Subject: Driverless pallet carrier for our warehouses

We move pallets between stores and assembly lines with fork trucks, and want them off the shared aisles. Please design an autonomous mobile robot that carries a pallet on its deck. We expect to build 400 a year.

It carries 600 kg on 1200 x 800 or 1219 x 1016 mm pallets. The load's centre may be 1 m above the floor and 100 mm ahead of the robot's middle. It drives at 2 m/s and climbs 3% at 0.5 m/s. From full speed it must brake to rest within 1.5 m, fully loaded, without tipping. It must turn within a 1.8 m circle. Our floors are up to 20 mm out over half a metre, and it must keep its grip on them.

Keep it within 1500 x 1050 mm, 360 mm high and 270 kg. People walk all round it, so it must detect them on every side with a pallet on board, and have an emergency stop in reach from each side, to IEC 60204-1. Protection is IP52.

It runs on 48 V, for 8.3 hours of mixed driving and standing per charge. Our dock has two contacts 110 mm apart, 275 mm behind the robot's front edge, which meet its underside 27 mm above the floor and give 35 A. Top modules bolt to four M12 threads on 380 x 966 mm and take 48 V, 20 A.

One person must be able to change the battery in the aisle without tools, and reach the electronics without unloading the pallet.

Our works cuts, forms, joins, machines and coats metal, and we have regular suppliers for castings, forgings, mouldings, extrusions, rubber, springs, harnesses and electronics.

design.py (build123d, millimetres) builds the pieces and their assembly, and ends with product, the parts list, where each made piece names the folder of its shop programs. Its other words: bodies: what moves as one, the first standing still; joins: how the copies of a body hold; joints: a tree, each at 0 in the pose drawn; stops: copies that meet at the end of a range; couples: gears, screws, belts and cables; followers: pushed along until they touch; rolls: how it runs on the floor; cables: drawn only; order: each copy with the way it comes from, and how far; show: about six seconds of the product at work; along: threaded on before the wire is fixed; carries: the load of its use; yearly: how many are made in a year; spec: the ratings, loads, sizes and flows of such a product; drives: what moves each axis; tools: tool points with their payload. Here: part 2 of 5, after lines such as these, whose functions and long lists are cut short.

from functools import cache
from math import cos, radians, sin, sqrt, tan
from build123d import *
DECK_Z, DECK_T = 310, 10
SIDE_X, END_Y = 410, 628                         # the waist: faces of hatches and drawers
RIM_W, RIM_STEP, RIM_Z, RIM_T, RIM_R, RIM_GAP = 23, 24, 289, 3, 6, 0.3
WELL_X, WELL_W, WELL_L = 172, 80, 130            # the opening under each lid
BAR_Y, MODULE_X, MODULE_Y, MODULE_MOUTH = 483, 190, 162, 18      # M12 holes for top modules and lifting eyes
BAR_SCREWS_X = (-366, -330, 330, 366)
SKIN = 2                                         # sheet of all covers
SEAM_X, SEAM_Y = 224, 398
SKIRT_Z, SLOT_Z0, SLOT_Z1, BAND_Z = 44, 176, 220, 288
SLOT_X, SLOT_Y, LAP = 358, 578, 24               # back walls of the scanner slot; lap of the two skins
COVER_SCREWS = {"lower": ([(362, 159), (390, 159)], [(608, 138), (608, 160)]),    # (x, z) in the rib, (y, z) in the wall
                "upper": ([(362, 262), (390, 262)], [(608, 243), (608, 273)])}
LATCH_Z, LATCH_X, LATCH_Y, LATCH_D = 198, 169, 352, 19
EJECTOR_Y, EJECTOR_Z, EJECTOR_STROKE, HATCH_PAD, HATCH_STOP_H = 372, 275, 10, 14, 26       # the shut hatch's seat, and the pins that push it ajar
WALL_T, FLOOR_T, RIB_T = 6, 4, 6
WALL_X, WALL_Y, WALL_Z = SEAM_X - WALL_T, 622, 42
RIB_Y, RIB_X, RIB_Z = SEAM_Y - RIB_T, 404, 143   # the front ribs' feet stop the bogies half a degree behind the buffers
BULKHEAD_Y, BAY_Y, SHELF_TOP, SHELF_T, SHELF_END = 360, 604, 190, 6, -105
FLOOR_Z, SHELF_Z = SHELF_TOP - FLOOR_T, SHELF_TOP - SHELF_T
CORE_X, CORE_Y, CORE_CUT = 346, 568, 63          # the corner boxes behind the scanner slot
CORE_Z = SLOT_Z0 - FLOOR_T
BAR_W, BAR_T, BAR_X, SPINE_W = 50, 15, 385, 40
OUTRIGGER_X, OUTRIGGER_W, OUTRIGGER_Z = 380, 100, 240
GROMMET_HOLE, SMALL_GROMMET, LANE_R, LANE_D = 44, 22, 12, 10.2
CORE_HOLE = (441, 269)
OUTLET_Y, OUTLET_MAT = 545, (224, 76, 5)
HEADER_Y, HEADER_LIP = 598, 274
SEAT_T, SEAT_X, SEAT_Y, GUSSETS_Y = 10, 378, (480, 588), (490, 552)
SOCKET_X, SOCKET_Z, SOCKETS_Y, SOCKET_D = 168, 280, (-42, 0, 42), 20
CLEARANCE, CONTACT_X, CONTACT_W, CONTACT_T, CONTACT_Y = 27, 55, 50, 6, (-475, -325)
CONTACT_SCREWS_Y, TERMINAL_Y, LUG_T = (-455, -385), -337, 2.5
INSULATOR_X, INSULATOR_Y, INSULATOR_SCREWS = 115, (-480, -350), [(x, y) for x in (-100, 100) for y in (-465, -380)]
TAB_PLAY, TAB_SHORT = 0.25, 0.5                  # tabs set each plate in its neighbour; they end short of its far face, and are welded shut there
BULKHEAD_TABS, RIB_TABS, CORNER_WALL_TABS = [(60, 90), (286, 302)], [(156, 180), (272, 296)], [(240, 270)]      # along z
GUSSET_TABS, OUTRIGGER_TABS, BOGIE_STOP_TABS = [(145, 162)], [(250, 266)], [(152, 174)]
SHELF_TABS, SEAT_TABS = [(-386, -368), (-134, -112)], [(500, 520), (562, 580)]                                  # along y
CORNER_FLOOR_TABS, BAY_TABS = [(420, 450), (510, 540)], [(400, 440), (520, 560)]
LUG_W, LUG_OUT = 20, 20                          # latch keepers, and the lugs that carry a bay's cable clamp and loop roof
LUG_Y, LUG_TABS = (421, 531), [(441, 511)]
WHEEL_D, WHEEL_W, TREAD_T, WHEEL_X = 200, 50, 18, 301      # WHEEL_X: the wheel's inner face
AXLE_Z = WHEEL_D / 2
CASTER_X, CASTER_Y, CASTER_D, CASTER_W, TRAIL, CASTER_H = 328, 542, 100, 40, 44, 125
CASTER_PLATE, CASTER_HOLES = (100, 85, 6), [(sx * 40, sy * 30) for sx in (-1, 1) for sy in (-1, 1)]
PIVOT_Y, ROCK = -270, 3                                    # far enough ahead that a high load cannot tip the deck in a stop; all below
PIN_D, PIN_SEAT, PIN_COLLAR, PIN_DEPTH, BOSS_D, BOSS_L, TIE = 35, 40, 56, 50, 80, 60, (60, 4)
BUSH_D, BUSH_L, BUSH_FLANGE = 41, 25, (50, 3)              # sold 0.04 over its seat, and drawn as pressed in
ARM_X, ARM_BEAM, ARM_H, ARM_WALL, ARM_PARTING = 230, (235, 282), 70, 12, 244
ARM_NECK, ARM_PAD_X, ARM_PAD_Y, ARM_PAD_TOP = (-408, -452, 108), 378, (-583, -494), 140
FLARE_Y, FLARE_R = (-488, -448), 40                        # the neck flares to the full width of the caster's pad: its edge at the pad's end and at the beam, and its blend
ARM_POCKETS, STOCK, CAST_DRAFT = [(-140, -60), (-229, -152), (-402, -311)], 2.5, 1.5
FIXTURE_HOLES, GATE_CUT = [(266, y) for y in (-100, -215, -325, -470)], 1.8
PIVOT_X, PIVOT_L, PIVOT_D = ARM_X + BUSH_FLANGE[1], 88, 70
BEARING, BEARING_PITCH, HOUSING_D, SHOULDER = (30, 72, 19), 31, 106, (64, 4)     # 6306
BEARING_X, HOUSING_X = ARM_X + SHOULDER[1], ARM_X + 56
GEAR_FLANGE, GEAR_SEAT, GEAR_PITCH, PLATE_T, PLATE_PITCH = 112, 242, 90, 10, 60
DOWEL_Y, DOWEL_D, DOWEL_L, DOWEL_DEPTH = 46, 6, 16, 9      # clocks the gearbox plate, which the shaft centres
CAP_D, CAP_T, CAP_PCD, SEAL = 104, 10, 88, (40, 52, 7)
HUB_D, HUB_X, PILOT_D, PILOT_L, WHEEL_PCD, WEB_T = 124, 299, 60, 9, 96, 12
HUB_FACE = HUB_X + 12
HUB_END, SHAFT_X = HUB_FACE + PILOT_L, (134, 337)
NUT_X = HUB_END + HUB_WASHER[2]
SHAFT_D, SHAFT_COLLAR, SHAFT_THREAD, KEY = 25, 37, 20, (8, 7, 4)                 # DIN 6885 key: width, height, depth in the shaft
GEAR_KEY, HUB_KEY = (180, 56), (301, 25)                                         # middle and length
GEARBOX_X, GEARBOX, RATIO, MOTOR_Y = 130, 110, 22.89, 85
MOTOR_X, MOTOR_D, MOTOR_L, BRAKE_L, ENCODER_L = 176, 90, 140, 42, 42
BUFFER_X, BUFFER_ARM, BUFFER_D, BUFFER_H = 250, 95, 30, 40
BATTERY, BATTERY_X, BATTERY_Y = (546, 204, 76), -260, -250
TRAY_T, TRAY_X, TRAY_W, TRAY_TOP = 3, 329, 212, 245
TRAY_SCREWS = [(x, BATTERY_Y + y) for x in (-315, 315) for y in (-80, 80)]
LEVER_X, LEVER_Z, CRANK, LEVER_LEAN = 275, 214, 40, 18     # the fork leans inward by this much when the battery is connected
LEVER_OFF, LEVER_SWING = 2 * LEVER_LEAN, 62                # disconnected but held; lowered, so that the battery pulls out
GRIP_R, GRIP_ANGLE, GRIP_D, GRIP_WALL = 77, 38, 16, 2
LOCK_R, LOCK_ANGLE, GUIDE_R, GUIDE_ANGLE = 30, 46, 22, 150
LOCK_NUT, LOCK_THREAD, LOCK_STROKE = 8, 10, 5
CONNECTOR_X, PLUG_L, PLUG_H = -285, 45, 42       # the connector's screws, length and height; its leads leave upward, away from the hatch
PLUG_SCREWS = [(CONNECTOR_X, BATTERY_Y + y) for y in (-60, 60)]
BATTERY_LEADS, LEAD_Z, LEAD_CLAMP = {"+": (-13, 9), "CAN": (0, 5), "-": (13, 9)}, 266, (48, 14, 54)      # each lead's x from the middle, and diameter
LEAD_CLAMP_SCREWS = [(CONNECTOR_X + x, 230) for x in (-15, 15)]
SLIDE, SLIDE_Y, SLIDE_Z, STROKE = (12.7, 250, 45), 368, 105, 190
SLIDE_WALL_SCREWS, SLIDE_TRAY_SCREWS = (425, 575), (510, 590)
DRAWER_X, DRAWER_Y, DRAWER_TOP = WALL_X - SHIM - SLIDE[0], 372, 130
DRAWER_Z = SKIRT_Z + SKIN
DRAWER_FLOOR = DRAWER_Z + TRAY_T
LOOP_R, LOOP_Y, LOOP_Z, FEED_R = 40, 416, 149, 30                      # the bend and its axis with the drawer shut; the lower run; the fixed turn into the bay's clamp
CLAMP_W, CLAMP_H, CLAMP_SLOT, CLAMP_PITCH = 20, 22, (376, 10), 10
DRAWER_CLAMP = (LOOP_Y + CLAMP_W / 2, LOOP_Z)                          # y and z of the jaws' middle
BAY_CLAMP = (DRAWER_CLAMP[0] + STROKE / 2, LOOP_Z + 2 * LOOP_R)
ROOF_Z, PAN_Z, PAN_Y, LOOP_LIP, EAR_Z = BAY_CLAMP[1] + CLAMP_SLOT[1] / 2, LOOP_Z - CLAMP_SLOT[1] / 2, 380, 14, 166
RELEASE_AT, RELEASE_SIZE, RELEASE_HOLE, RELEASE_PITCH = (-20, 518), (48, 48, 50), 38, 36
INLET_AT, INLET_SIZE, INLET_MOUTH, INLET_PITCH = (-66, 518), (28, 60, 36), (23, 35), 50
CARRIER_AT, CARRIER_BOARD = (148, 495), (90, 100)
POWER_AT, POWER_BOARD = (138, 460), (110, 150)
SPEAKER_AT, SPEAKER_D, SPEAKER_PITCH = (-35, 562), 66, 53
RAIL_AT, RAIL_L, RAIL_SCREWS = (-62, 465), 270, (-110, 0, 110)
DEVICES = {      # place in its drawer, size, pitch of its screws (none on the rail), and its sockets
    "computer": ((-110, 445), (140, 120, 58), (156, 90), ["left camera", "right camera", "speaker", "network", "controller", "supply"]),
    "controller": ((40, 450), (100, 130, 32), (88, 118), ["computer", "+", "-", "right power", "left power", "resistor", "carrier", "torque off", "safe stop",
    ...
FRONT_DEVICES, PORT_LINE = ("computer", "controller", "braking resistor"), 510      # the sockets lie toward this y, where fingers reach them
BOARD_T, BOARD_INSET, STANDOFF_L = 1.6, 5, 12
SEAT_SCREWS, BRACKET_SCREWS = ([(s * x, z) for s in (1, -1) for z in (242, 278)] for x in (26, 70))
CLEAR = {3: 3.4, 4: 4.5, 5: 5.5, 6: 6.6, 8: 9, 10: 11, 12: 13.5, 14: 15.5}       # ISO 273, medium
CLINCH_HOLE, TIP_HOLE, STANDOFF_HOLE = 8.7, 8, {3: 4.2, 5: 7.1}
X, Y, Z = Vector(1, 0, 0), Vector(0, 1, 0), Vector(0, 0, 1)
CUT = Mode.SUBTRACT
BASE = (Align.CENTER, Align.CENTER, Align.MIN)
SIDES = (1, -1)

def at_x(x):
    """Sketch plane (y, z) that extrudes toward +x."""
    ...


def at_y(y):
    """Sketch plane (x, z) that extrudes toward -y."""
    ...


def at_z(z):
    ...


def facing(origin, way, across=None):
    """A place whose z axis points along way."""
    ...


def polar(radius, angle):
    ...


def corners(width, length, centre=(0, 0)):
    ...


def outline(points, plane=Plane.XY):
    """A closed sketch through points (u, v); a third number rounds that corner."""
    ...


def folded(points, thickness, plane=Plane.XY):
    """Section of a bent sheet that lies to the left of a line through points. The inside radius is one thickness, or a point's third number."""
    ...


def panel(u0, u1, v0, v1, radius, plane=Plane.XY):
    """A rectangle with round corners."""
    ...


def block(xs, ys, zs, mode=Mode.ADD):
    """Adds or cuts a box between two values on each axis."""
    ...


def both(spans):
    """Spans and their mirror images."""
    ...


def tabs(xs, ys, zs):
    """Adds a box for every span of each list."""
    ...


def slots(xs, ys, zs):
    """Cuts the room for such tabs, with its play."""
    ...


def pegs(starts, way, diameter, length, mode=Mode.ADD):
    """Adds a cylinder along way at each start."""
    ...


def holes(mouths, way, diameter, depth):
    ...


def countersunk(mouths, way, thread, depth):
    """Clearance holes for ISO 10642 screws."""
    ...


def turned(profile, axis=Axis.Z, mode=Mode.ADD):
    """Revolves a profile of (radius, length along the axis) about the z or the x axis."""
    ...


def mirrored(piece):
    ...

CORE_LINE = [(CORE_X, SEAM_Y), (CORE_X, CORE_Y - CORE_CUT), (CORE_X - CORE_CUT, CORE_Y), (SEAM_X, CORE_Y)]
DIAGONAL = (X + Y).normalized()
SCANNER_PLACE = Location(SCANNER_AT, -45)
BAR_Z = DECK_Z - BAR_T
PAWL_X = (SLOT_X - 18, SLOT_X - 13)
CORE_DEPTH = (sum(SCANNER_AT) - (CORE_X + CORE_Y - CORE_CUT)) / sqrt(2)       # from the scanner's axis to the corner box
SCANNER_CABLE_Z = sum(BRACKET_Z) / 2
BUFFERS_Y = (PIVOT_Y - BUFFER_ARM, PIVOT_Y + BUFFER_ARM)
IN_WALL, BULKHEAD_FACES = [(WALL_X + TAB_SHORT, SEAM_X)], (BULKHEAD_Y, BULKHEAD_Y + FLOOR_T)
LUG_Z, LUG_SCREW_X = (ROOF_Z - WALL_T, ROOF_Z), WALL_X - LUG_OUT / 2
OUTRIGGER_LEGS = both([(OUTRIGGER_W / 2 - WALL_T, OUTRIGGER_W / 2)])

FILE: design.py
def make_rear_bay_floor():
    with BuildPart() as floor:
        extrude(panel(-SEAM_X, SEAM_X, BULKHEAD_Y, BAY_Y, 3, at_z(WALL_Z - FLOOR_T)), FLOOR_T)
        slots(both([(WALL_X, SEAM_X)]), BAY_TABS, [(WALL_Z - FLOOR_T, WALL_Z)])
        with BuildSketch(at_z(WALL_Z)):
            with Locations((0, OUTLET_Y)):
                with GridLocations(14, 0, 15, 1):
                    SlotOverall(56, 6, rotation=90)                             # air outlet, over a filter mat
        extrude(amount=-FLOOR_T, mode=CUT)
    return floor.part


def make_front_bay_floor():
    with BuildPart() as floor:
        add(make_rear_bay_floor())
        holes([(x, -y, WALL_Z) for x, y in INSULATOR_SCREWS], -Z, 4, FLOOR_T)
        holes([(s * CONTACT_X, -y, WALL_Z) for s in SIDES for y in CONTACT_SCREWS_Y], -Z, 20, FLOOR_T)
    return floor.part


def make_rib():
    notch = SLOT_X - 6
    with BuildPart() as rib:
        extrude(outline([(SEAM_X, RIB_Z), (RIB_X, RIB_Z, 3), (RIB_X, SLOT_Z0 - 6, 3), (notch, SLOT_Z0 - 6, 4), (notch, SLOT_Z1 + 20, 4),
                         (RIB_X, SLOT_Z1 + 20, 3), (RIB_X, DECK_Z, 3), (SEAM_X, DECK_Z)], at_y(SEAM_Y)), RIB_T)
        tabs(IN_WALL, [(RIB_Y, SEAM_Y)], RIB_TABS)
        slots([(RIB_X - RIB_T + TAB_PLAY / 2, RIB_X)], [(RIB_Y, SEAM_Y)], [(EJECTOR_Z - HATCH_STOP_H / 2, EJECTOR_Z + HATCH_STOP_H / 2)])
        extrude(panel(PAWL_X[0] - 0.9, PAWL_X[1] + 0.1, LATCH_Z - 10, LATCH_Z + 10, 1.5, at_y(SEAM_Y)), RIB_T, mode=CUT)
        holes([(x, RIB_Y, z) for level in COVER_SCREWS.values() for x, z in level[0]], Y, CLEAR[6], RIB_T)
    return rib.part


def make_hatch_stop():
    """Drawn about its ejector; x runs toward the rib, and z toward the hatch."""
    half, root = HATCH_STOP_H / 2, SEAM_Y - TAB_SHORT - EJECTOR_Y
    with BuildPart() as stop:
        extrude(outline([(-11, -half, 6), (root, -half), (root, half), (-11, half, 6)], at_z(-RIB_T)), RIB_T)
        holes([(0, 0, 0)], -Z, 12, RIB_T)
    return stop.part


def make_bogie_stop():
    with BuildPart() as stop:
        extrude(outline([(SEAM_X, RIB_Z), (HOUSING_X, RIB_Z, 3), (HOUSING_X, SHELF_Z), (SEAM_X, SHELF_Z)], at_y(0)), RIB_T / 2, both=True)
        tabs(IN_WALL, [(-RIB_T / 2, RIB_T / 2)], BOGIE_STOP_TABS)
    return stop.part


def make_header():
    """Closes the top of a drawer's bay, and carries its seal."""
    step = BAND_Z - SKIN
    with BuildPart() as header:
        extrude(folded([(HEADER_Y, DECK_Z), (HEADER_Y, step), (WALL_Y - SKIN, step), (WALL_Y - SKIN, HEADER_LIP)], SKIN, at_x(0)), SEAM_X, both=True)
    return header.part


def make_latch_keeper():
    half, tip = LUG_W / 2, WALL_X - LUG_OUT
    with BuildPart() as keeper:
        extrude(outline([(tip, -half, 4), (WALL_X, -half), (WALL_X, half), (tip, half, 4)]), WALL_T)
        tabs([(WALL_X, SEAM_X - TAB_SHORT)], [(3 - half, half - 3)], [(0, WALL_T)])
    return keeper.part


def make_clamp_lug():
    (first, last), tip = LUG_Y, WALL_X - LUG_OUT
    with BuildPart() as lug:
        extrude(outline([(tip, first, 4), (WALL_X, first), (WALL_X, last), (tip, last, 4)], at_z(LUG_Z[0])), WALL_T)
        tabs([(WALL_X, SEAM_X - TAB_SHORT)], LUG_TABS, [LUG_Z])
        holes([(LUG_SCREW_X, BAY_CLAMP[0], LUG_Z[0])], Z, 5, WALL_T)
    return lug.part


def make_loop_roof():
    """The loops roll along its underside, and the fixed leads cross above it. Its lips turn the cut edges away from the loops."""
    last, top = BAY_CLAMP[0] - CLAMP_W / 2 - 0.5, ROOF_Z + LOOP_LIP
    with BuildPart() as roof:
        extrude(folded([(LOOP_Y, top), (LOOP_Y, ROOF_Z), (last, ROOF_Z), (last, top)], SKIN, at_x(0)), WALL_X - 1, both=True)
    return roof.part


def make_corner_wall():
    with BuildPart() as wall:
        extrude(folded(CORE_LINE, FLOOR_T, at_z(SLOT_Z0)), BAR_Z - SLOT_Z0)
        tabs(IN_WALL, [(CORE_Y - FLOOR_T, CORE_Y)], CORNER_WALL_TABS)
        holes([(CORE_X, *CORE_HOLE)], -X, SMALL_GROMMET, FLOOR_T)
    return wall.part


def on_scanner(x, y, z):
    return (SCANNER_PLACE * Pos(x, y, z)).position


def make_scanner_corner_wall():
    with BuildPart() as wall:
        add(make_corner_wall())
        holes([on_scanner(x, 1 - CORE_DEPTH, z) for x, z in SEAT_SCREWS], -DIAGONAL, 4, FLOOR_T + 2)
        holes([on_scanner(0, 1 - CORE_DEPTH, SCANNER_CABLE_Z)], -DIAGONAL, SMALL_GROMMET, FLOOR_T + 2)
    return mirrored(wall.part)


def make_corner_floor():
    with BuildPart() as floor:
        extrude(outline([(SEAM_X, SEAM_Y), CORE_LINE[0], (*CORE_LINE[1], 2 * FLOOR_T), (*CORE_LINE[2], 2 * FLOOR_T), CORE_LINE[3]], at_z(CORE_Z)), FLOOR_T)
        tabs(IN_WALL, CORNER_FLOOR_TABS, [(CORE_Z, SLOT_Z0)])
    return floor.part


def make_caster_seat():
    with BuildPart() as seat:
        extrude(outline([(SEAM_X, SEAT_Y[0]), (SEAT_X, SEAT_Y[0], 10), (SEAT_X, SEAT_Y[1], 10), (SEAM_X, SEAT_Y[1])], at_z(CASTER_H)), SEAT_T)
        tabs(IN_WALL, SEAT_TABS, [(CASTER_H, CASTER_H + SEAT_T)])
        holes([(CASTER_X + x, CASTER_Y + y, CASTER_H) for x, y in CASTER_HOLES], Z, 8, SEAT_T)
    return seat.part


def make_gusset():
    foot = CASTER_H + SEAT_T
    with BuildPart() as gusset:
        extrude(outline([(SEAM_X, foot), (CORE_X, foot), (CORE_X, foot + 8), (CORE_X - CORE_CUT, CORE_Z), (SEAM_X, CORE_Z)], at_y(0)), RIB_T / 2, both=True)
        tabs(IN_WALL, [(-RIB_T / 2, RIB_T / 2)], GUSSET_TABS)
    return gusset.part


def make_shelf():
    with BuildPart() as shelf:
        extrude(outline([(SEAM_X, -RIB_Y), (TRAY_X, -RIB_Y), (TRAY_X, SHELF_END, 20), (SEAM_X, SHELF_END)], at_z(SHELF_Z)), SHELF_T)
        tabs(IN_WALL, SHELF_TABS, [(SHELF_Z, SHELF_TOP)])
        holes([(BUFFER_X, y, SHELF_Z) for y in BUFFERS_Y], Z, 6, SHELF_T)
        holes([(x, y, SHELF_Z) for x, y in TRAY_SCREWS if x > 0], Z, 4, SHELF_T)
        holes([(-x, y, SHELF_Z) for x, y in PLUG_SCREWS], Z, 5, SHELF_T)
    return shelf.part


def make_outrigger():
    half = OUTRIGGER_W / 2
    with BuildPart() as outrigger:
        extrude(folded([(half, OUTRIGGER_Z), (half, DECK_Z, 8), (-half, DECK_Z, 8), (-half, OUTRIGGER_Z)], WALL_T, at_x(SEAM_X)), OUTRIGGER_X - SEAM_X)
        tabs([(WALL_X - TRAY_T + TAB_SHORT, SEAM_X)], OUTRIGGER_LEGS, OUTRIGGER_TABS)      # they set the socket plate too
    return outrigger.part


def make_deck_bar():
    with BuildPart() as bar:
        Box(2 * BAR_X, BAR_W, BAR_T)
        holes([(x, 0, BAR_T / 2) for x in BAR_SCREWS_X], -Z, 8, BAR_T)
        holes([(s * MODULE_X, 0, BAR_T / 2) for s in SIDES], -Z, 12, BAR_T)
    return bar.part


def make_spine():
    with BuildPart() as spine:
        Box(SPINE_W, 2 * BULKHEAD_FACES[1], BAR_T)
        holes([(0, s * MODULE_Y, BAR_T / 2) for s in SIDES], -Z, 12, BAR_T)
    return spine.part


def make_socket_plate():
    with BuildPart() as plate:
        extrude(folded([(WALL_X, SOCKET_Z - 35), (WALL_X, SOCKET_Z), (WELL_X - WELL_W / 2, SOCKET_Z)], TRAY_T, at_y(0)), WELL_L / 2, both=True)
        slots([(WALL_X - TRAY_T, WALL_X)], OUTRIGGER_LEGS, OUTRIGGER_TABS)
        holes([(SOCKET_X, y, SOCKET_Z) for y in SOCKETS_Y], -Z, SOCKET_D + 0.3, TRAY_T)
    return plate.part


def ring_profile(bore, outside, start, end, edge=0.5):
    """Section of a turned ring with broken edges."""
    a, b = bore / 2, outside / 2
    return [(a + edge, start), (b - edge, start), (b, start + edge), (b, end - edge), (b - edge, end), (a + edge, end), (a, end - edge), (a, start + edge)]


def turned_piece(profile):
    with BuildPart() as piece:
        turned(profile, Axis.X)
    return piece.part


TIE_X, SPIGOT_R, SPIGOT_L = SEAM_X - BOSS_L, TIE[0] / 2 - TIE[1] - 0.3, 5                   # the tie sits on the bosses' spigots
BOSS_PROFILE = [(PIN_SEAT / 2 + 1, TIE_X - SPIGOT_L), (SPIGOT_R - 1, TIE_X - SPIGOT_L), (SPIGOT_R, TIE_X - SPIGOT_L + 1), (SPIGOT_R, TIE_X),
                *ring_profile(PIN_SEAT, BOSS_D, TIE_X, SEAM_X, 1)[1:-1], (PIN_SEAT / 2, TIE_X - SPIGOT_L + 1)]


def make_pivot_boss():
    return turned_piece(BOSS_PROFILE)


def make_pivot_tie():
    side, wall = TIE
    with BuildPart() as tie:
        with BuildSketch(Plane.YZ):
            RectangleRounded(side, side, 3 * wall)
            RectangleRounded(side - 2 * wall, side - 2 * wall, 2 * wall, mode=CUT)
        extrude(amount=TIE_X, both=True)
        holes([(0, 0, -side / 2)], Z, 5, wall)                                  # vent
    return tie.part


def make_insulator():
    z = CLEARANCE + CONTACT_T
    with BuildPart() as insulator:
        extrude(panel(-INSULATOR_X, INSULATOR_X, *INSULATOR_Y, 8, at_z(z)), WALL_Z - FLOOR_T - z)
        holes([(*p, z) for p in INSULATOR_SCREWS], Z, CLEAR[4], 10)
        holes([(s * CONTACT_X, y, z) for s in SIDES for y in CONTACT_SCREWS_Y], Z, CLEAR[5], 10)
    return insulator.part


def make_charging_contact():
    with BuildPart() as contact:
        extrude(panel(-CONTACT_W / 2, CONTACT_W / 2, *CONTACT_Y, 12, at_z(CLEARANCE)), CONTACT_T)
        holes([(0, y, CLEARANCE) for y in (*CONTACT_SCREWS_Y, TERMINAL_Y)], Z, 5, CONTACT_T)
    return contact.part


# ======================================================================= Bogies and wheels: all but the treads
PIN_END = PIVOT_X + PIVOT_L + BUSH_FLANGE[1] + 0.3
PIN_PRESS, PIN_PLAY, PIN_THREAD = 0.06, 0.06, 34
PIN_PROFILE = [(0, SEAM_X - PIN_DEPTH), (PIN_SEAT / 2 - 1, SEAM_X - PIN_DEPTH), ((PIN_SEAT + PIN_PRESS) / 2, SEAM_X - PIN_DEPTH + 3), ((PIN_SEAT + PIN_PRESS) / 2, SEAM_X),
               (PIN_COLLAR / 2, SEAM_X), (PIN_COLLAR / 2, ARM_X), ((PIN_D - PIN_PLAY) / 2, ARM_X), ((PIN_D - PIN_PLAY) / 2, PIN_END - 1), (PIN_D / 2 - 1, PIN_END), (0, PIN_END)]
WASHER_T = 6
WASHER_PROFILE = ring_profile(CLEAR[14], BUSH_FLANGE[0] + 2, PIN_END, PIN_END + WASHER_T)
CAP_SCREWS = [polar(CAP_PCD / 2, 90 * k) for k in range(4)]
GEAR_SCREWS, PLATE_SCREWS = corners(GEAR_PITCH, GEAR_PITCH), corners(PLATE_PITCH, PLATE_PITCH)
WHEEL_BOLTS = [polar(WHEEL_PCD / 2, 45 + 90 * k) for k in range(4)]
BEARING_END = BEARING_X + BEARING_PITCH + BEARING[2]
CAP_THREAD, SPOT_FACE = 14, 17
BUFFER_PAD_Z = round(AXLE_Z + (SHELF_Z - BUFFER_H - AXLE_Z - (BUFFER_ARM + BUFFER_D / 2) * tan(radians(ROCK))) * cos(radians(ROCK)))


def make_pivot_pin():
    with BuildPart() as pin:
        turned(PIN_PROFILE, Axis.X)
        holes([(PIN_END, 0, 0)], -X, 14, PIN_THREAD)
    return pin.part


def make_pivot_washer():
    return turned_piece(WASHER_PROFILE)


def drafted(sketch, inboard, outboard):
    """Extrudes a sketch on the arm's parting plane to both sides, with the mould's draft."""
    extrude(sketch, outboard - ARM_PARTING, taper=CAST_DRAFT)
    extrude(-sketch, ARM_PARTING - inboard, taper=CAST_DRAFT)


def drafted_boss(y, diameter, inboard, outboard):
    slope = tan(radians(CAST_DRAFT))
    with Locations(facing((ARM_PARTING, y, AXLE_Z), X)):
        Cone(diameter / 2, diameter / 2 - slope * (outboard - ARM_PARTING), outboard - ARM_PARTING, align=BASE)
    if inboard < ARM_PARTING:
        with Locations(facing((ARM_PARTING, y, AXLE_Z), -X)):
            Cone(diameter / 2, diameter / 2 - slope * (ARM_PARTING - inboard), ARM_PARTING - inboard, align=BASE)


@cache
def arm_casting():
    """The left bogie arm as it leaves the sand: a ribbed channel with two bosses, the gearbox flange, and the caster's pad on a flared neck."""
    parting, top, bottom = at_x(ARM_PARTING), AXLE_Z + ARM_H / 2, AXLE_Z - ARM_H / 2
    knee, neck, neck_z = ARM_NECK
    pad_z = CASTER_H - STOCK - (ARM_PAD_X - ARM_PARTING) * tan(radians(CAST_DRAFT))
    pads = [p for y in BUFFERS_Y[::-1] for p in ((y + 24, top), (y + 18, BUFFER_PAD_Z), (y - 18, BUFFER_PAD_Z), (y - 24, top))]
    beam = [(0, bottom), (0, top), *pads, (knee, top, 40), (neck - 20, ARM_PAD_TOP - 1, 40), (ARM_PAD_Y[0] + 1, ARM_PAD_TOP - 1, 5), (ARM_PAD_Y[0] + 1, pad_z + 1),
            (ARM_PAD_Y[1], pad_z + 1), (neck, neck_z, 25), (knee, bottom, 30)]
    plan = [(ARM_PARTING, ARM_PAD_Y[0]), (ARM_PAD_X, ARM_PAD_Y[0]), (ARM_PAD_X, FLARE_Y[0], 6), (ARM_BEAM[1], FLARE_Y[1], FLARE_R), (ARM_BEAM[1], knee), (ARM_PARTING, knee)]
    with BuildPart() as flare:
        extrude(outline(beam, parting), ARM_PAD_X - ARM_PARTING, taper=CAST_DRAFT)
        extrude(outline(plan, at_z(bottom)), ARM_PAD_TOP - bottom, mode=Mode.INTERSECT)
    with BuildPart() as arm:
        drafted(outline(beam, parting), *ARM_BEAM)
        add(flare.part)
        for pocket in ARM_POCKETS:
            floor = panel(*pocket, bottom + ARM_WALL + 1, top - ARM_WALL - 1, 10, at_x(ARM_BEAM[0] + ARM_WALL))
            hollow = extrude(floor, ARM_BEAM[1] - ARM_BEAM[0], taper=-2, mode=Mode.PRIVATE)
            add(hollow.fillet(4, hollow.edges().group_by(Axis.X)[0]), mode=CUT)
        drafted(outline([(ARM_PAD_Y[0], pad_z), (ARM_PAD_Y[1], pad_z), (ARM_PAD_Y[1], ARM_PAD_TOP, 6), (ARM_PAD_Y[0], ARM_PAD_TOP, 6)], parting), ARM_BEAM[0] - 1, ARM_PAD_X)
        half = GEAR_FLANGE / 2
        extrude(-panel(-half, half, AXLE_Z - half, AXLE_Z + half, 12, parting), ARM_PARTING - ARM_X + STOCK, taper=CAST_DRAFT)
        drafted_boss(0, HOUSING_D, ARM_PARTING, HOUSING_X + STOCK)
        drafted_boss(PIVOT_Y, PIVOT_D + 4, PIVOT_X - STOCK, PIVOT_X + PIVOT_L + STOCK)
    return arm.part


@cache
def make_left_bogie_arm():
    pivot_end = PIVOT_X + PIVOT_L
    with BuildPart() as arm:
        add(arm_casting())
        holes([(ARM_X, 0, AXLE_Z)], -X, 2 * GEAR_FLANGE, 10)
        holes([(PIVOT_X, PIVOT_Y, AXLE_Z)], -X, PIVOT_D + 10, 10)
        holes([(HOUSING_X, 0, AXLE_Z), (pivot_end, PIVOT_Y, AXLE_Z)], X, HOUSING_D + 10, 10)
        block((ARM_X, ARM_PAD_X), (ARM_PAD_Y[0] - 1, ARM_PAD_Y[1]), (AXLE_Z, CASTER_H), CUT)
        for y, bore, start, end in ((0, BEARING[1], BEARING_X, HOUSING_X), (PIVOT_Y, BUSH_D, PIVOT_X, pivot_end)):
            holes([(start, y, AXLE_Z)], X, bore, end - start)
            with Locations(facing((end - 1, y, AXLE_Z), X)):
                Cone(bore / 2, bore / 2 + 1, 1, align=BASE, mode=CUT)
        with Locations(facing((PIVOT_X + 1, PIVOT_Y, AXLE_Z), -X)):
            Cone(BUSH_D / 2, BUSH_D / 2 + 1, 1, align=BASE, mode=CUT)
        holes([(ARM_X, 0, AXLE_Z)], X, SHOULDER[0], SHOULDER[1])
        holes([(ARM_X, DOWEL_Y, AXLE_Z)], X, DOWEL_D, DOWEL_DEPTH)
        holes([(HOUSING_X, y, AXLE_Z + z) for y, z in CAP_SCREWS], -X, 6, CAP_THREAD)
        holes([(ARM_X, y, AXLE_Z + z) for y, z in GEAR_SCREWS], X, CLEAR[8], GEAR_SEAT - ARM_X)
        holes([(GEAR_SEAT, y, AXLE_Z + z) for y, z in GEAR_SCREWS], X, SPOT_FACE, 10)
        holes([(CASTER_X + x, y - CASTER_Y, CASTER_H) for x, y in CASTER_HOLES], Z, 8, ARM_PAD_TOP - CASTER_H)
        holes([(*p, AXLE_Z - ARM_H / 2 - 1) for p in FIXTURE_HOLES], Z, CLEAR[8], ARM_PAD_TOP)
        block((ARM_X, HOUSING_X), (-GEAR_FLANGE / 2, GEAR_FLANGE / 2), (0, AXLE_Z - GEAR_FLANGE / 2 + GATE_CUT), CUT)
    return arm.part


def make_right_bogie_arm():
    return mirrored(make_left_bogie_arm())


SEAT_D, FIT_D, COLLAR_X, RELIEF_X, TAB_SLOT = BEARING[0] + 0.01, SHAFT_D - 0.02, ARM_X - PLATE_T + 1, HUB_END - 3, (4, 1.5)
SHAFT_PROFILE = [(0, SHAFT_X[0]), (FIT_D / 2 - 1, SHAFT_X[0]), (FIT_D / 2, SHAFT_X[0] + 1), (FIT_D / 2, COLLAR_X), (SHAFT_COLLAR / 2, COLLAR_X), (SHAFT_COLLAR / 2, BEARING_X),
                 (SEAT_D / 2, BEARING_X), (SEAT_D / 2, BEARING_END - 1.5), (SEAT_D / 2 - 1, BEARING_END - 0.5), (FIT_D / 2, BEARING_END - 0.5), (FIT_D / 2, RELIEF_X - 1),
                 (FIT_D / 2 - 1, RELIEF_X), (SHAFT_THREAD / 2 - 0.8, RELIEF_X), (SHAFT_THREAD / 2 - 0.8, RELIEF_X + 2), (SHAFT_THREAD / 2, RELIEF_X + 2),
                 (SHAFT_THREAD / 2, SHAFT_X[1] - 1), (SHAFT_THREAD / 2 - 1, SHAFT_X[1]), (0, SHAFT_X[1])]
KEY_FLOOR = SHAFT_D / 2 - KEY[2]
KEYWAY_TO = KEY_FLOOR + KEY[1] + 0.3


def make_drive_shaft():
    with BuildPart() as shaft:
        turned(SHAFT_PROFILE, Axis.X)
        with BuildSketch(at_z(KEY_FLOOR)):
            for middle, length in (GEAR_KEY, HUB_KEY):
                with Locations((middle, 0)):
                    SlotOverall(length, KEY[0])
        extrude(amount=KEY[2], mode=CUT)
        with BuildSketch(at_z(SHAFT_THREAD / 2 - TAB_SLOT[1])):                 # for the tab washer
            SlotCenterPoint((SHAFT_X[1], 0), (NUT_X, 0), TAB_SLOT[0])
        extrude(amount=TAB_SLOT[1], mode=CUT)
    return shaft.part


def key(length):
    with BuildPart() as piece:
        with BuildSketch(at_z(KEY_FLOOR)):
            SlotOverall(length, KEY[0])
        extrude(amount=KEY[1])
    return piece.part


def keyway(start, end):
    block((start, end), (-KEY[0] / 2, KEY[0] / 2), (0, KEYWAY_TO), CUT)


HUB_PROFILE = [(SHAFT_D / 2 + 0.5, BEARING_END), (SEAL[0] / 2 - 1, BEARING_END), (SEAL[0] / 2, BEARING_END + 2), (SEAL[0] / 2, HUB_X), (HUB_D / 2 - 1, HUB_X), (HUB_D / 2, HUB_X + 1),
               (HUB_D / 2, HUB_FACE - 1), (HUB_D / 2 - 1, HUB_FACE), (PILOT_D / 2 - 0.03, HUB_FACE), (PILOT_D / 2 - 0.03, HUB_END - 1), (PILOT_D / 2 - 1, HUB_END),
               (SHAFT_D / 2 + 0.5, HUB_END), (SHAFT_D / 2, HUB_END - 0.5), (SHAFT_D / 2, BEARING_END + 0.5)]

def make_wheel_hub():
    with BuildPart() as hub:
        turned(HUB_PROFILE, Axis.X)
        keyway(BEARING_END, HUB_END)
        holes([(HUB_X, *p) for p in WHEEL_BOLTS], X, 10, HUB_FACE - HUB_X)
    return hub.part


CAP_END = HOUSING_X + CAP_T
CAP_PROFILE = [(SHOULDER[0] / 2, BEARING_END), (BEARING[1] / 2 - 0.5, BEARING_END), (BEARING[1] / 2 - 0.03, BEARING_END + 0.5), (BEARING[1] / 2 - 0.03, HOUSING_X),
               (CAP_D / 2, HOUSING_X), (CAP_D / 2, CAP_END - 0.5), (CAP_D / 2 - 0.5, CAP_END), (SEAL[1] / 2 + 0.5, CAP_END), (SEAL[1] / 2, CAP_END - 1),
               (SEAL[1] / 2, CAP_END - SEAL[2]), (SEAL[0] / 2 + 3, CAP_END - SEAL[2]), (SEAL[0] / 2 + 3, HOUSING_X), (SHOULDER[0] / 2, HOUSING_X)]
SPACER_X = (BEARING_X + BEARING[2], BEARING_X + BEARING_PITCH)
INNER_SPACER_PROFILE = ring_profile(BEARING[0] + 0.2, SHAFT_COLLAR + 1, *SPACER_X)
OUTER_SPACER_PROFILE = ring_profile(SHOULDER[0], BEARING[1] - 0.2, *SPACER_X)


def make_bearing_cap():
    with BuildPart() as cap:
        turned(CAP_PROFILE, Axis.X)
        countersunk([(CAP_END, *p) for p in CAP_SCREWS], -X, 6, CAP_T)
    return cap.part


def make_inner_spacer():
    return turned_piece(INNER_SPACER_PROFILE)


def make_outer_spacer():
    return turned_piece(OUTER_SPACER_PROFILE)


def make_gearbox_plate():
    half, back = GEAR_FLANGE / 2, ARM_X - PLATE_T
    with BuildPart() as plate:
        extrude(panel(-half, half, -half, half, 12, at_x(back)), PLATE_T)
        holes([(back, 0, 0)], X, SHAFT_COLLAR + 7, PLATE_T)
        holes([(back, *p) for p in GEAR_SCREWS], X, 8, PLATE_T)
        holes([(back, DOWEL_Y, 0)], X, DOWEL_D + 0.2, PLATE_T)
        countersunk([(ARM_X, *p) for p in PLATE_SCREWS], -X, 6, PLATE_T)
    return plate.part


CORE_R, WHEEL_END, WEB_END = WHEEL_D / 2 - TREAD_T, WHEEL_X + WHEEL_W, HUB_FACE + WEB_T
DISH_R, WHEEL_BOSS_R, WEB_RELIEF = CORE_R - 6, HUB_D / 2 + 1, 1


def wheel_dish(face, end, stock=0):
    """One side of the core as cast, from the boss's edge over the web to the rim's end."""
    way, slope = 1 if end > face else -1, tan(radians(3))
    web = face - way * WEB_RELIEF
    return [(WHEEL_BOSS_R - stock, face + way * stock), (WHEEL_BOSS_R + WEB_RELIEF, web), (DISH_R - slope * abs(end - web), web, 3), (DISH_R + slope * stock, end + way * stock)]


CORE_PROFILE = [(PILOT_D / 2 + 1, HUB_FACE), *wheel_dish(HUB_FACE, WHEEL_X), (CORE_R, WHEEL_X), (CORE_R, WHEEL_END), *wheel_dish(WEB_END, WHEEL_END)[::-1],
                (PILOT_D / 2, WEB_END), (PILOT_D / 2, HUB_FACE + 1)]
TREAD_PROFILE = [(CORE_R, WHEEL_X), (WHEEL_D / 2, WHEEL_X + 1, 4), (WHEEL_D / 2, WHEEL_END - 1, 4), (CORE_R, WHEEL_END)]


def make_wheel_core():
    with BuildPart() as core:
        turned(CORE_PROFILE, Axis.X)
        holes([(HUB_FACE, *p) for p in WHEEL_BOLTS], X, CLEAR[10], WEB_T)
    return core.part


def make_tread():
    return turned_piece(TREAD_PROFILE)


def tube(bore, outside, start, end):
    """A plain bought ring on the x axis."""
    return turned_piece([(bore / 2, start), (outside / 2, start), (outside / 2, end), (bore / 2, end)])


def make_pivot_bush():
    diameter, thickness = BUSH_FLANGE
    return turned_piece([(PIN_D / 2 + 0.5, -thickness), (diameter / 2, -thickness), (diameter / 2, 0), (BUSH_D / 2, 0), (BUSH_D / 2, BUSH_L), (PIN_D / 2, BUSH_L), (PIN_D / 2, 0.5 - thickness)])


def make_lip_seal():
    bore, outside, width = SEAL
    return turned_piece([(bore / 2, 1), (bore / 2 + 1.5, 1), (bore / 2 + 2, width - 2), (outside / 2 - 2, width - 2), (outside / 2 - 2, 0), (outside / 2, 0), (outside / 2, width), (bore / 2 + 1, width), (bore / 2, 3)])


def make_tab_washer():
    with BuildPart() as washer:
        turned([(SHAFT_THREAD / 2 + 0.1, 0), (18, 0), (18, 1), (SHAFT_THREAD / 2 + 0.1, 1)], Axis.X)
        block((0, 1), (0.1 - TAB_SLOT[0] / 2, TAB_SLOT[0] / 2 - 0.1), (SHAFT_THREAD / 2 - TAB_SLOT[1] + 0.1, 12))
    return washer.part


def make_locknut():
    with BuildPart() as nut:
        turned([(SHAFT_THREAD / 2, 0), (13, 0), (16, 1.5), (16, 6), (SHAFT_THREAD / 2, 6)], Axis.X)
        with BuildSketch(Plane.YZ):
            with PolarLocations(16, 4):
                Rectangle(4, 4)
        extrude(amount=6, mode=CUT)
    return nut.part


# ---- The bought gear motor, drawn about the wheel's axle
GEARBOX_END, MOTOR_END = ARM_X - PLATE_T, MOTOR_Y + MOTOR_L
BRAKE_END, GEARBOX_ROOM = MOTOR_END + BRAKE_L, (GEARBOX_X + 12, GEARBOX_END - 16)
CLIP_X, PLUG_X = GEARBOX_X - 8, MOTOR_X - MOTOR_D / 2 - 14
MOTOR_PLUGS = {"power": MOTOR_Y + 25, "Hall": MOTOR_END - 30, "brake": MOTOR_END + 12, "feedback": MOTOR_END + 31, "encoder": BRAKE_END + 12, "speed": BRAKE_END + 30}


def along_motor(steps, mode=Mode.ADD):
    """Cylinders (diameter, from y, to y) on the motor's axis."""
    for diameter, start, end in steps:
        pegs([(MOTOR_X, start, 0)], Y, diameter, end - start, mode)


def motor_part(solid, hollow=(), plugs=()):
    with BuildPart() as part:
        along_motor(solid)
        for name in plugs:
            pegs([(PLUG_X, MOTOR_PLUGS[name], 0)], X, 14, 40)
        along_motor(hollow, CUT)
    return part.part


def make_gearbox_housing():
    half = GEARBOX / 2
    with BuildPart() as housing:
        extrude(panel(-half, half, -half, half, 16, at_x(GEARBOX_X)), GEARBOX_END - GEARBOX_X)
        along_motor([(72, half, MOTOR_Y - 10)])
        extrude(panel(MOTOR_X - MOTOR_D / 2, MOTOR_X + MOTOR_D / 2, -MOTOR_D / 2, MOTOR_D / 2, 10, at_y(MOTOR_Y)), 10)
        holes([(GEARBOX_ROOM[0], 0, 0)], X, GEARBOX - 16, GEARBOX_ROOM[1] - GEARBOX_ROOM[0])
        holes([(GEARBOX_X + 2, 0, 0)], X, 40.1, GEARBOX_END - GEARBOX_X)
        along_motor([(30.1, 40, MOTOR_Y)], CUT)
        holes([(GEARBOX_END, *p) for p in PLATE_SCREWS], -X, 6, 14)
        for y in (-40, 30):                                                     # clips for the power cable
            block((CLIP_X - 9, GEARBOX_X), (y, y + 10), (-9, 9))
            holes([(CLIP_X, y, 0)], Y, 11, 10)
    return housing.part


def make_gearbox_output():
    with BuildPart() as output:
        first, last = GEARBOX_ROOM[0] + 0.05, GEARBOX_ROOM[1] - 0.05
        turned([(SHAFT_D / 2, SHAFT_X[0]), (20, SHAFT_X[0]), (20, first), (26, first), (26, first + 10), (20, first + 10), (20, MOTOR_X + 16), (26, MOTOR_X + 16),
                (26, MOTOR_X + 7.5), (43, MOTOR_X + 10), (43, MOTOR_X + 24), (26, MOTOR_X + 24), (26, last), (20, last), (20, GEARBOX_END), (SHAFT_D / 2, GEARBOX_END)], Axis.X)
        keyway(SHAFT_X[0], GEARBOX_END)
    return output.part


def make_gearbox_pinion():
    with BuildPart() as pinion:
        with Locations(facing((MOTOR_X, 27, 0), Y)):
            Cone(6.5, 8.5, 15, align=BASE)
        along_motor([(16, 42, 50), (30, 50, MOTOR_Y - 4)])
        along_motor([(14, 60, MOTOR_Y)], CUT)
    return pinion.part


def make_motor_housing():
    with BuildPart() as housing:
        extrude(panel(MOTOR_X - MOTOR_D / 2, MOTOR_X + MOTOR_D / 2, -MOTOR_D / 2, MOTOR_D / 2, 18, at_y(MOTOR_END)), MOTOR_L)
        block((CLIP_X - 12, MOTOR_X), (MOTOR_PLUGS["power"], MOTOR_PLUGS["power"] + 34), (-13, 13))
        pegs([(PLUG_X, MOTOR_PLUGS["Hall"], 0)], X, 14, 20)
        along_motor([(82, MOTOR_Y + 16, MOTOR_END - 16), (35, MOTOR_Y + 5, MOTOR_END - 5), (18, MOTOR_Y, MOTOR_END)], CUT)
    return housing.part


def make_motor_stator():
    return motor_part([(82, MOTOR_Y + 32, MOTOR_END - 32), (74, MOTOR_Y + 20, MOTOR_END - 20)], [(47, MOTOR_Y, MOTOR_END)])


def make_motor_rotor():
    return motor_part([(14, 60, MOTOR_Y), (15, MOTOR_Y, MOTOR_END), (20, MOTOR_Y + 16, MOTOR_END - 16), (46, MOTOR_Y + 32, MOTOR_END - 32),
                       (12, MOTOR_END, BRAKE_END), (8, BRAKE_END, BRAKE_END + 16)])


def make_motor_bearing():
    return motor_part([(35, 0, 11)], [(15.1, 0, 11)])


def make_brake_magnet():
    return motor_part([(84, MOTOR_END, BRAKE_END)], [(68, MOTOR_END, MOTOR_END + 8), (20, MOTOR_END, BRAKE_END)], ("brake", "feedback"))


def make_brake_disc():
    return motor_part([(64, MOTOR_END + 0.2, MOTOR_END + 7.8)], [(12, MOTOR_END, BRAKE_END)])


def make_encoder():
    return motor_part([(58, BRAKE_END, BRAKE_END + ENCODER_L)], [(50, BRAKE_END, BRAKE_END + 20)], ("encoder", "speed"))


def make_encoder_disc():
    return motor_part([(44, BRAKE_END + 12, BRAKE_END + 14), (14, BRAKE_END + 4, BRAKE_END + 12)], [(8, BRAKE_END, BRAKE_END + 16)])


# ---- The bought caster, about its swivel axis
CROWN_Z, CASTER_HUB = CASTER_H - 22, 78


def make_caster_plate():
    width, length, thickness = CASTER_PLATE
    with BuildPart() as plate:
        extrude(panel(-width / 2, width / 2, -length / 2, length / 2, 8, at_z(CASTER_H - thickness)), thickness)
        turned([(0, CROWN_Z + 1), (20, CROWN_Z + 1), (20, CROWN_Z + 5), (14, CROWN_Z + 5), (14, CASTER_H - 1), (0, CASTER_H - 1)])
        holes([(*p, CASTER_H) for p in CASTER_HOLES], -Z, CLEAR[8], thickness)
    return plate.part


def make_caster_fork():
    top, axle, inside = CASTER_H - CASTER_PLATE[2] - 0.05, CASTER_D / 2, CASTER_W / 2 + 2
    with BuildPart() as fork:
        turned([(20.1, CROWN_Z), (38, CROWN_Z), (38, top, 3), (14.05, top), (14.05, CROWN_Z + 5.05), (20.1, CROWN_Z + 5.05)])
        leg = [(-26, CROWN_Z + 2), (-26, CROWN_Z - 10, 8), (TRAIL - 8, axle - 20, 14), (TRAIL + 19, axle - 8, 14), (TRAIL - 4, CROWN_Z + 2, 10)]
        for x in (inside, -inside - 5):
            extrude(outline(leg, at_x(x)), 5)
        pegs([(-inside - 9, TRAIL, axle)], X, 12, 2 * inside + 18)
        pegs([(x, TRAIL, axle) for x in (CASTER_W / 2 + 0.2, -inside - 9)], X, 19, 10.8)
    return fork.part


def make_caster_hub():
    half = CASTER_W / 2
    side = [(6.05, half), (16, half), (18, half - 7), (CASTER_HUB / 2 - 6, half - 7), (CASTER_HUB / 2 - 4, half), (CASTER_HUB / 2, half)]
    return turned_piece(side + [(r, -x) for r, x in side[::-1]])


def make_caster_tread():
    half = CASTER_W / 2
    return turned_piece([(CASTER_HUB / 2, -half), (CASTER_D / 2, 1 - half, 4), (CASTER_D / 2, half - 1, 4), (CASTER_HUB / 2, half)])


def make_buffer():
    with BuildPart() as buffer:
        turned([(CLEAR[6] / 2, 0), (BUFFER_D / 2, 0), (BUFFER_D / 2, -BUFFER_H), (7, -BUFFER_H), (7, -6), (CLEAR[6] / 2, -6)])
    return buffer.part


# ======================================================================= Battery
BATTERY_Z, BATTERY_END = SHELF_TOP + TRAY_T, BATTERY_X + BATTERY[0]
CRANK_AT = (LEVER_X + polar(CRANK, 90 + LEVER_LEAN)[0], LEVER_Z + polar(CRANK, 90 + LEVER_LEAN)[1])
BATTERY_OUT = SIDE_X + RIM_W - BATTERY_X
LEVER_IN, FORK_ANGLE = TRAY_W / 2 + 0.5, 90 + LEVER_LEAN - LEVER_SWING
FORK_TINES = (-3.1, 3.6)                                          # from the crank's line: the outer tine holds the battery home, and the inner one leaves the pin play
POLES_Y, GUIDES_Y, POLE_Z, PILOT_Z = (-18, 18), (-40, 40), BATTERY_Z + 18, BATTERY_Z + 34
POLE, GUIDE_PIN, PILOT_PLUG = (8, 16), (10, 22), (16, 8, 10)      # the guide pins gather 3 mm; the pilot contacts make last and break first


def from_lever(radius, angle, y):
    return Vector(LEVER_X + polar(radius, angle)[0], BATTERY_Y + y, LEVER_Z + polar(radius, angle)[1])


def make_battery_tray():
    a, b = BATTERY_Y - TRAY_W / 2, BATTERY_Y + TRAY_W / 2
    with BuildPart() as tray:
        extrude(folded([(a, TRAY_TOP), (a, SHELF_TOP), (b, SHELF_TOP), (b, TRAY_TOP)], TRAY_T, at_x(0)), TRAY_X, both=True)
        countersunk([(*p, BATTERY_Z) for p in TRAY_SCREWS], -Z, 4, TRAY_T)
        holes([(*p, SHELF_TOP) for p in PLUG_SCREWS], Z, CLEAR[5], TRAY_T)
        holes([(s * BUFFER_X, BUFFERS_Y[1], SHELF_TOP) for s in SIDES], Z, TIP_HOLE, TRAY_T)
        holes([from_lever(0, 0, -TRAY_W / 2)], Y, STANDOFF_HOLE[5], TRAY_W)
        holes([from_lever(GUIDE_R, GUIDE_ANGLE, TRAY_W / 2)], -Y, STANDOFF_HOLE[5], TRAY_T)
        holes([from_lever(LOCK_R, LOCK_ANGLE - turn, TRAY_W / 2) for turn in (0, LEVER_OFF, LEVER_SWING)], -Y, 5.3, TRAY_T)
        holes([(x, b, z) for x, z in LEAD_CLAMP_SCREWS], -Y, CLEAR[5], TRAY_T)
    return tray.part


def in_fork(along, across):
    (x, z), (dx, dz) = polar(along, FORK_ANGLE), polar(across, FORK_ANGLE + 90)
    return x + dx, z + dz


def make_battery_lever():
    """One cheek, drawn lowered about its pivot. The fork's outer tine then lies under the battery's pin, and its inner one is the stop that a new battery is pushed against."""
    outer, inner = FORK_TINES
    tip, heel = in_fork(49.5, outer), in_fork(CRANK + 1, inner)
    fork = [(*tip, 0.8), (*in_fork(34, outer), 3), (*in_fork(34, inner), 3), (*heel, 3), (heel[0], 45, 3)]
    with BuildPart() as cheek:
        extrude(outline([(-16, -16, 12), (58, -20, 3), (58, -44, 11), (83, -44, 11), (83, 2, 20), (48, tip[1], 8), *fork, (12, 45, 6), (-32, 20, 12)], at_y(0)), TRAY_T / 2, both=True)
        with BuildSketch(at_y(0)):
            Circle(STANDOFF_HOLE[5] / 2 + 0.15)
            SlotArc(Edge.make_circle(GUIDE_R, start_angle=GUIDE_ANGLE - LEVER_SWING + 0.3, end_angle=GUIDE_ANGLE - 0.3), STANDOFF_HOLE[5] + 0.3)
            with Locations(polar(LOCK_R, LOCK_ANGLE - LEVER_SWING)):
                Circle(10.3 / 2)
            with Locations(polar(GRIP_R, GRIP_ANGLE - LEVER_SWING)):
                Circle(GRIP_D / 2 + 0.1)
        extrude(amount=TRAY_T, both=True, mode=CUT)
    return cheek.part


def make_lever_grip():
    with BuildPart() as grip:
        with BuildSketch(at_y(0)):
            Circle(GRIP_D / 2)
            Circle(GRIP_D / 2 - GRIP_WALL, mode=CUT)
        extrude(amount=LEVER_IN + TRAY_T, both=True)
    return grip.part


def pilot_plug(play, mode):
    width, height, length = (size / 2 + play for size in PILOT_PLUG)
    block((BATTERY_X, BATTERY_X + 2 * length), (BATTERY_Y - width, BATTERY_Y + width), (PILOT_Z - height, PILOT_Z + height), mode)


def make_battery():
    length, width, height = BATTERY
    with BuildPart() as battery:
        extrude(panel(BATTERY_Y - width / 2, BATTERY_Y + width / 2, BATTERY_Z, BATTERY_Z + height, 5, at_x(BATTERY_X)), length)
        for ys, (diameter, depth), play in ((POLES_Y, POLE, 0.4), (GUIDES_Y, GUIDE_PIN, 0.2)):      # its contacts lie deep in these, out of a finger's reach
            with Locations(*[facing((BATTERY_X, BATTERY_Y + y, POLE_Z), -X) for y in ys]):
                CounterSinkHole((diameter + play) / 2, diameter / 2 + 1, depth + 2, 90)
        pilot_plug(0.5, CUT)
        extrude(panel(BATTERY_Y - 55, BATTERY_Y + 55, BATTERY_Z + 25, BATTERY_Z + 52, 10, at_x(BATTERY_END)), -18, mode=CUT)     # grip
        block((BATTERY_END - 18, BATTERY_END - 4), (BATTERY_Y - 45, BATTERY_Y + 45), (BATTERY_Z + 50, BATTERY_Z + 68), CUT)
        for s in SIDES:
            holes([(CRANK_AT[0], BATTERY_Y + s * width / 2, CRANK_AT[1])], -s * Y, 5, 12)
    return battery.part


def make_battery_socket():
    """The robot's half of the connector; its pins are dead when the battery is off them."""
    with BuildPart() as socket:
        block((BATTERY_X - PLUG_L, BATTERY_X), (BATTERY_Y - 50, BATTERY_Y + 50), (BATTERY_Z, BATTERY_Z + PLUG_H))
        block((BATTERY_X - 40, BATTERY_X - 10), (BATTERY_Y - 68, BATTERY_Y + 68), (BATTERY_Z, BATTERY_Z + 7))
        for ys, (diameter, length), nose in ((POLES_Y, POLE, 1), (GUIDES_Y, GUIDE_PIN, 2)):
            pegs([(BATTERY_X, BATTERY_Y + y, POLE_Z) for y in ys], X, diameter, length - 2 * nose)
            with Locations(*[facing((BATTERY_X + length - 2 * nose, BATTERY_Y + y, POLE_Z), X) for y in ys]):
                Cone(diameter / 2, diameter / 2 - nose, 2 * nose, align=BASE)
        pilot_plug(0, Mode.ADD)
        holes([(*p, BATTERY_Z) for p in PLUG_SCREWS], Z, CLEAR[5], 7)
    return socket.part


LEAD_CLAMP_Y = BATTERY_Y + TRAY_W / 2 - TRAY_T


def make_lead_clamp():
    """It holds the battery's leads apart, over the tray's edge and clear of the hatch. Its two halves are drawn as one"""
    (width, depth, height), top = LEAD_CLAMP, LEAD_Z + 10
    with BuildPart() as clamp:
        extrude(panel(CONNECTOR_X - width / 2, CONNECTOR_X + width / 2, top - height, top, 4, at_y(LEAD_CLAMP_Y)), depth)
        for x, diameter in BATTERY_LEADS.values():
            holes([(CONNECTOR_X + x, LEAD_CLAMP_Y, LEAD_Z)], -Y, diameter, depth)
        holes([(x, LEAD_CLAMP_Y, z) for x, z in LEAD_CLAMP_SCREWS], -Y, 5, 10)
    return clamp.part


def round_piece(profile):
    with BuildPart() as piece:
        turned(profile)
    return piece.part


def shoulder_screw(shoulder, thread):
    """Shoulder 6, thread M5; the origin is where the shoulder seats."""
    with BuildPart() as screw:
        turned([(0, -thread), (2.5, -thread), (2.5, 0), (3, 0), (3, shoulder), (5, shoulder), (5, shoulder + 4.5), (0, shoulder + 4.5)])
        hex_socket(shoulder + 4.5, 3, 2.5)
    return screw.part


def make_lock_nut():
    with BuildPart() as nut:
        with BuildSketch():
            RegularPolygon(17 / 2, 6, major_radius=False)
            Circle(5, mode=CUT)
        extrude(amount=-LOCK_NUT)
    return nut.part


def make_lock_body():
    return round_piece([(2.55, -LOCK_THREAD), (5, -LOCK_THREAD), (5, 0), (7, 0), (7, 16), (2.55, 16), (2.55, 8 + LOCK_STROKE), (4.1, 8 + LOCK_STROKE), (4.1, 5), (2.55, 5)])


def make_lock_pin():
    tip = -LOCK_THREAD - LOCK_STROKE
    return round_piece([(0, tip), (2, tip), (2.5, tip + 0.5), (2.5, 5), (4, 5), (4, 8), (2.5, 8), (2.5, 16), (6, 16), (6, 22), (10, 25), (10, 30, 2), (0, 30)])


# ======================================================================= Drawers and what they carry
def board_holes(size, centre=(0, 0)):
    return corners(size[0] - 2 * BOARD_INSET, size[1] - 2 * BOARD_INSET, centre)


def device_screws(names):
    return [spot for name in names for at, _, pitch, _ in [DEVICES[name]] if pitch for spot in corners(*pitch, at)]


FRONT_SCREWS = device_screws(FRONT_DEVICES)
REAR_SCREWS = device_screws(name for name in DEVICES if name not in FRONT_DEVICES) + corners(SPEAKER_PITCH, SPEAKER_PITCH, SPEAKER_AT)
RAIL_HOLES = [(RAIL_AT[0] + x, RAIL_AT[1]) for x in RAIL_SCREWS]
CARRIER_POSTS, POWER_POSTS = board_holes(CARRIER_BOARD, CARRIER_AT), board_holes(POWER_BOARD, POWER_AT)
BOARD_Z = DRAWER_Z + STANDOFF_L
CLAMP_END, CLAMP_THREADS = DRAWER_X - TRAY_T - SKIN, [(s * CLAMP_PITCH / 2, 4) for s in SIDES]
CLAMP_SCREWS = [(DRAWER_CLAMP[0] + y, DRAWER_CLAMP[1] + z) for y, z in CLAMP_THREADS]
RELEASE_SCREWS, INLET_SCREWS = corners(RELEASE_PITCH, RELEASE_PITCH), [(0, s * INLET_PITCH / 2) for s in SIDES]
SERVICE_SCREWS = [(at[0] + x, at[1] + y) for at, screws in ((RELEASE_AT, RELEASE_SCREWS), (INLET_AT, INLET_SCREWS)) for x, y in screws]


def drawer_tray(screws, posts):
    """The devices are screwed on from below. Two ears carry the cable clamp and the loop pan."""
    top, ear = EAR_Z, CLAMP_W / 2 + 10
    with BuildPart() as tray:
        section = [(-DRAWER_X, top), (-DRAWER_X, DRAWER_Z), (DRAWER_X, DRAWER_Z), (DRAWER_X, top)]
        extrude(folded(section, TRAY_T, at_y(END_Y - SKIN)), END_Y - SKIN - DRAWER_Y)
        for ys in ((0, DRAWER_CLAMP[0] - ear), (DRAWER_CLAMP[0] + ear, END_Y + 20)):
            extrude(panel(*ys, DRAWER_TOP, top + 20, 8, at_x(0)), WALL_X, both=True, mode=CUT)
        block((-WALL_X, WALL_X), (END_Y - 8, END_Y), (SKIRT_Z, DRAWER_Z + 12), CUT)
        holes([(-WALL_X, *p) for p in [(y, SLIDE_Z) for y in SLIDE_TRAY_SCREWS] + CLAMP_SCREWS], X, CLEAR[4], 2 * WALL_X)
        countersunk([(*p, DRAWER_Z) for p in screws], Z, 3, TRAY_T)
        holes([(*p, DRAWER_Z) for p in posts], Z, STANDOFF_HOLE[3], TRAY_T)
    return tray.part


def make_front_tray():
    return drawer_tray(FRONT_SCREWS, CARRIER_POSTS)


def make_rear_tray():
    with BuildPart() as tray:
        add(drawer_tray(REAR_SCREWS, POWER_POSTS))
        holes([(*p, DRAWER_Z) for p in RAIL_HOLES], Z, 3, TRAY_T)
        with Locations((*SPEAKER_AT, DRAWER_FLOOR)):
            Hole(5)
            with PolarLocations(16, 6):
                Hole(5)
    return tray.part
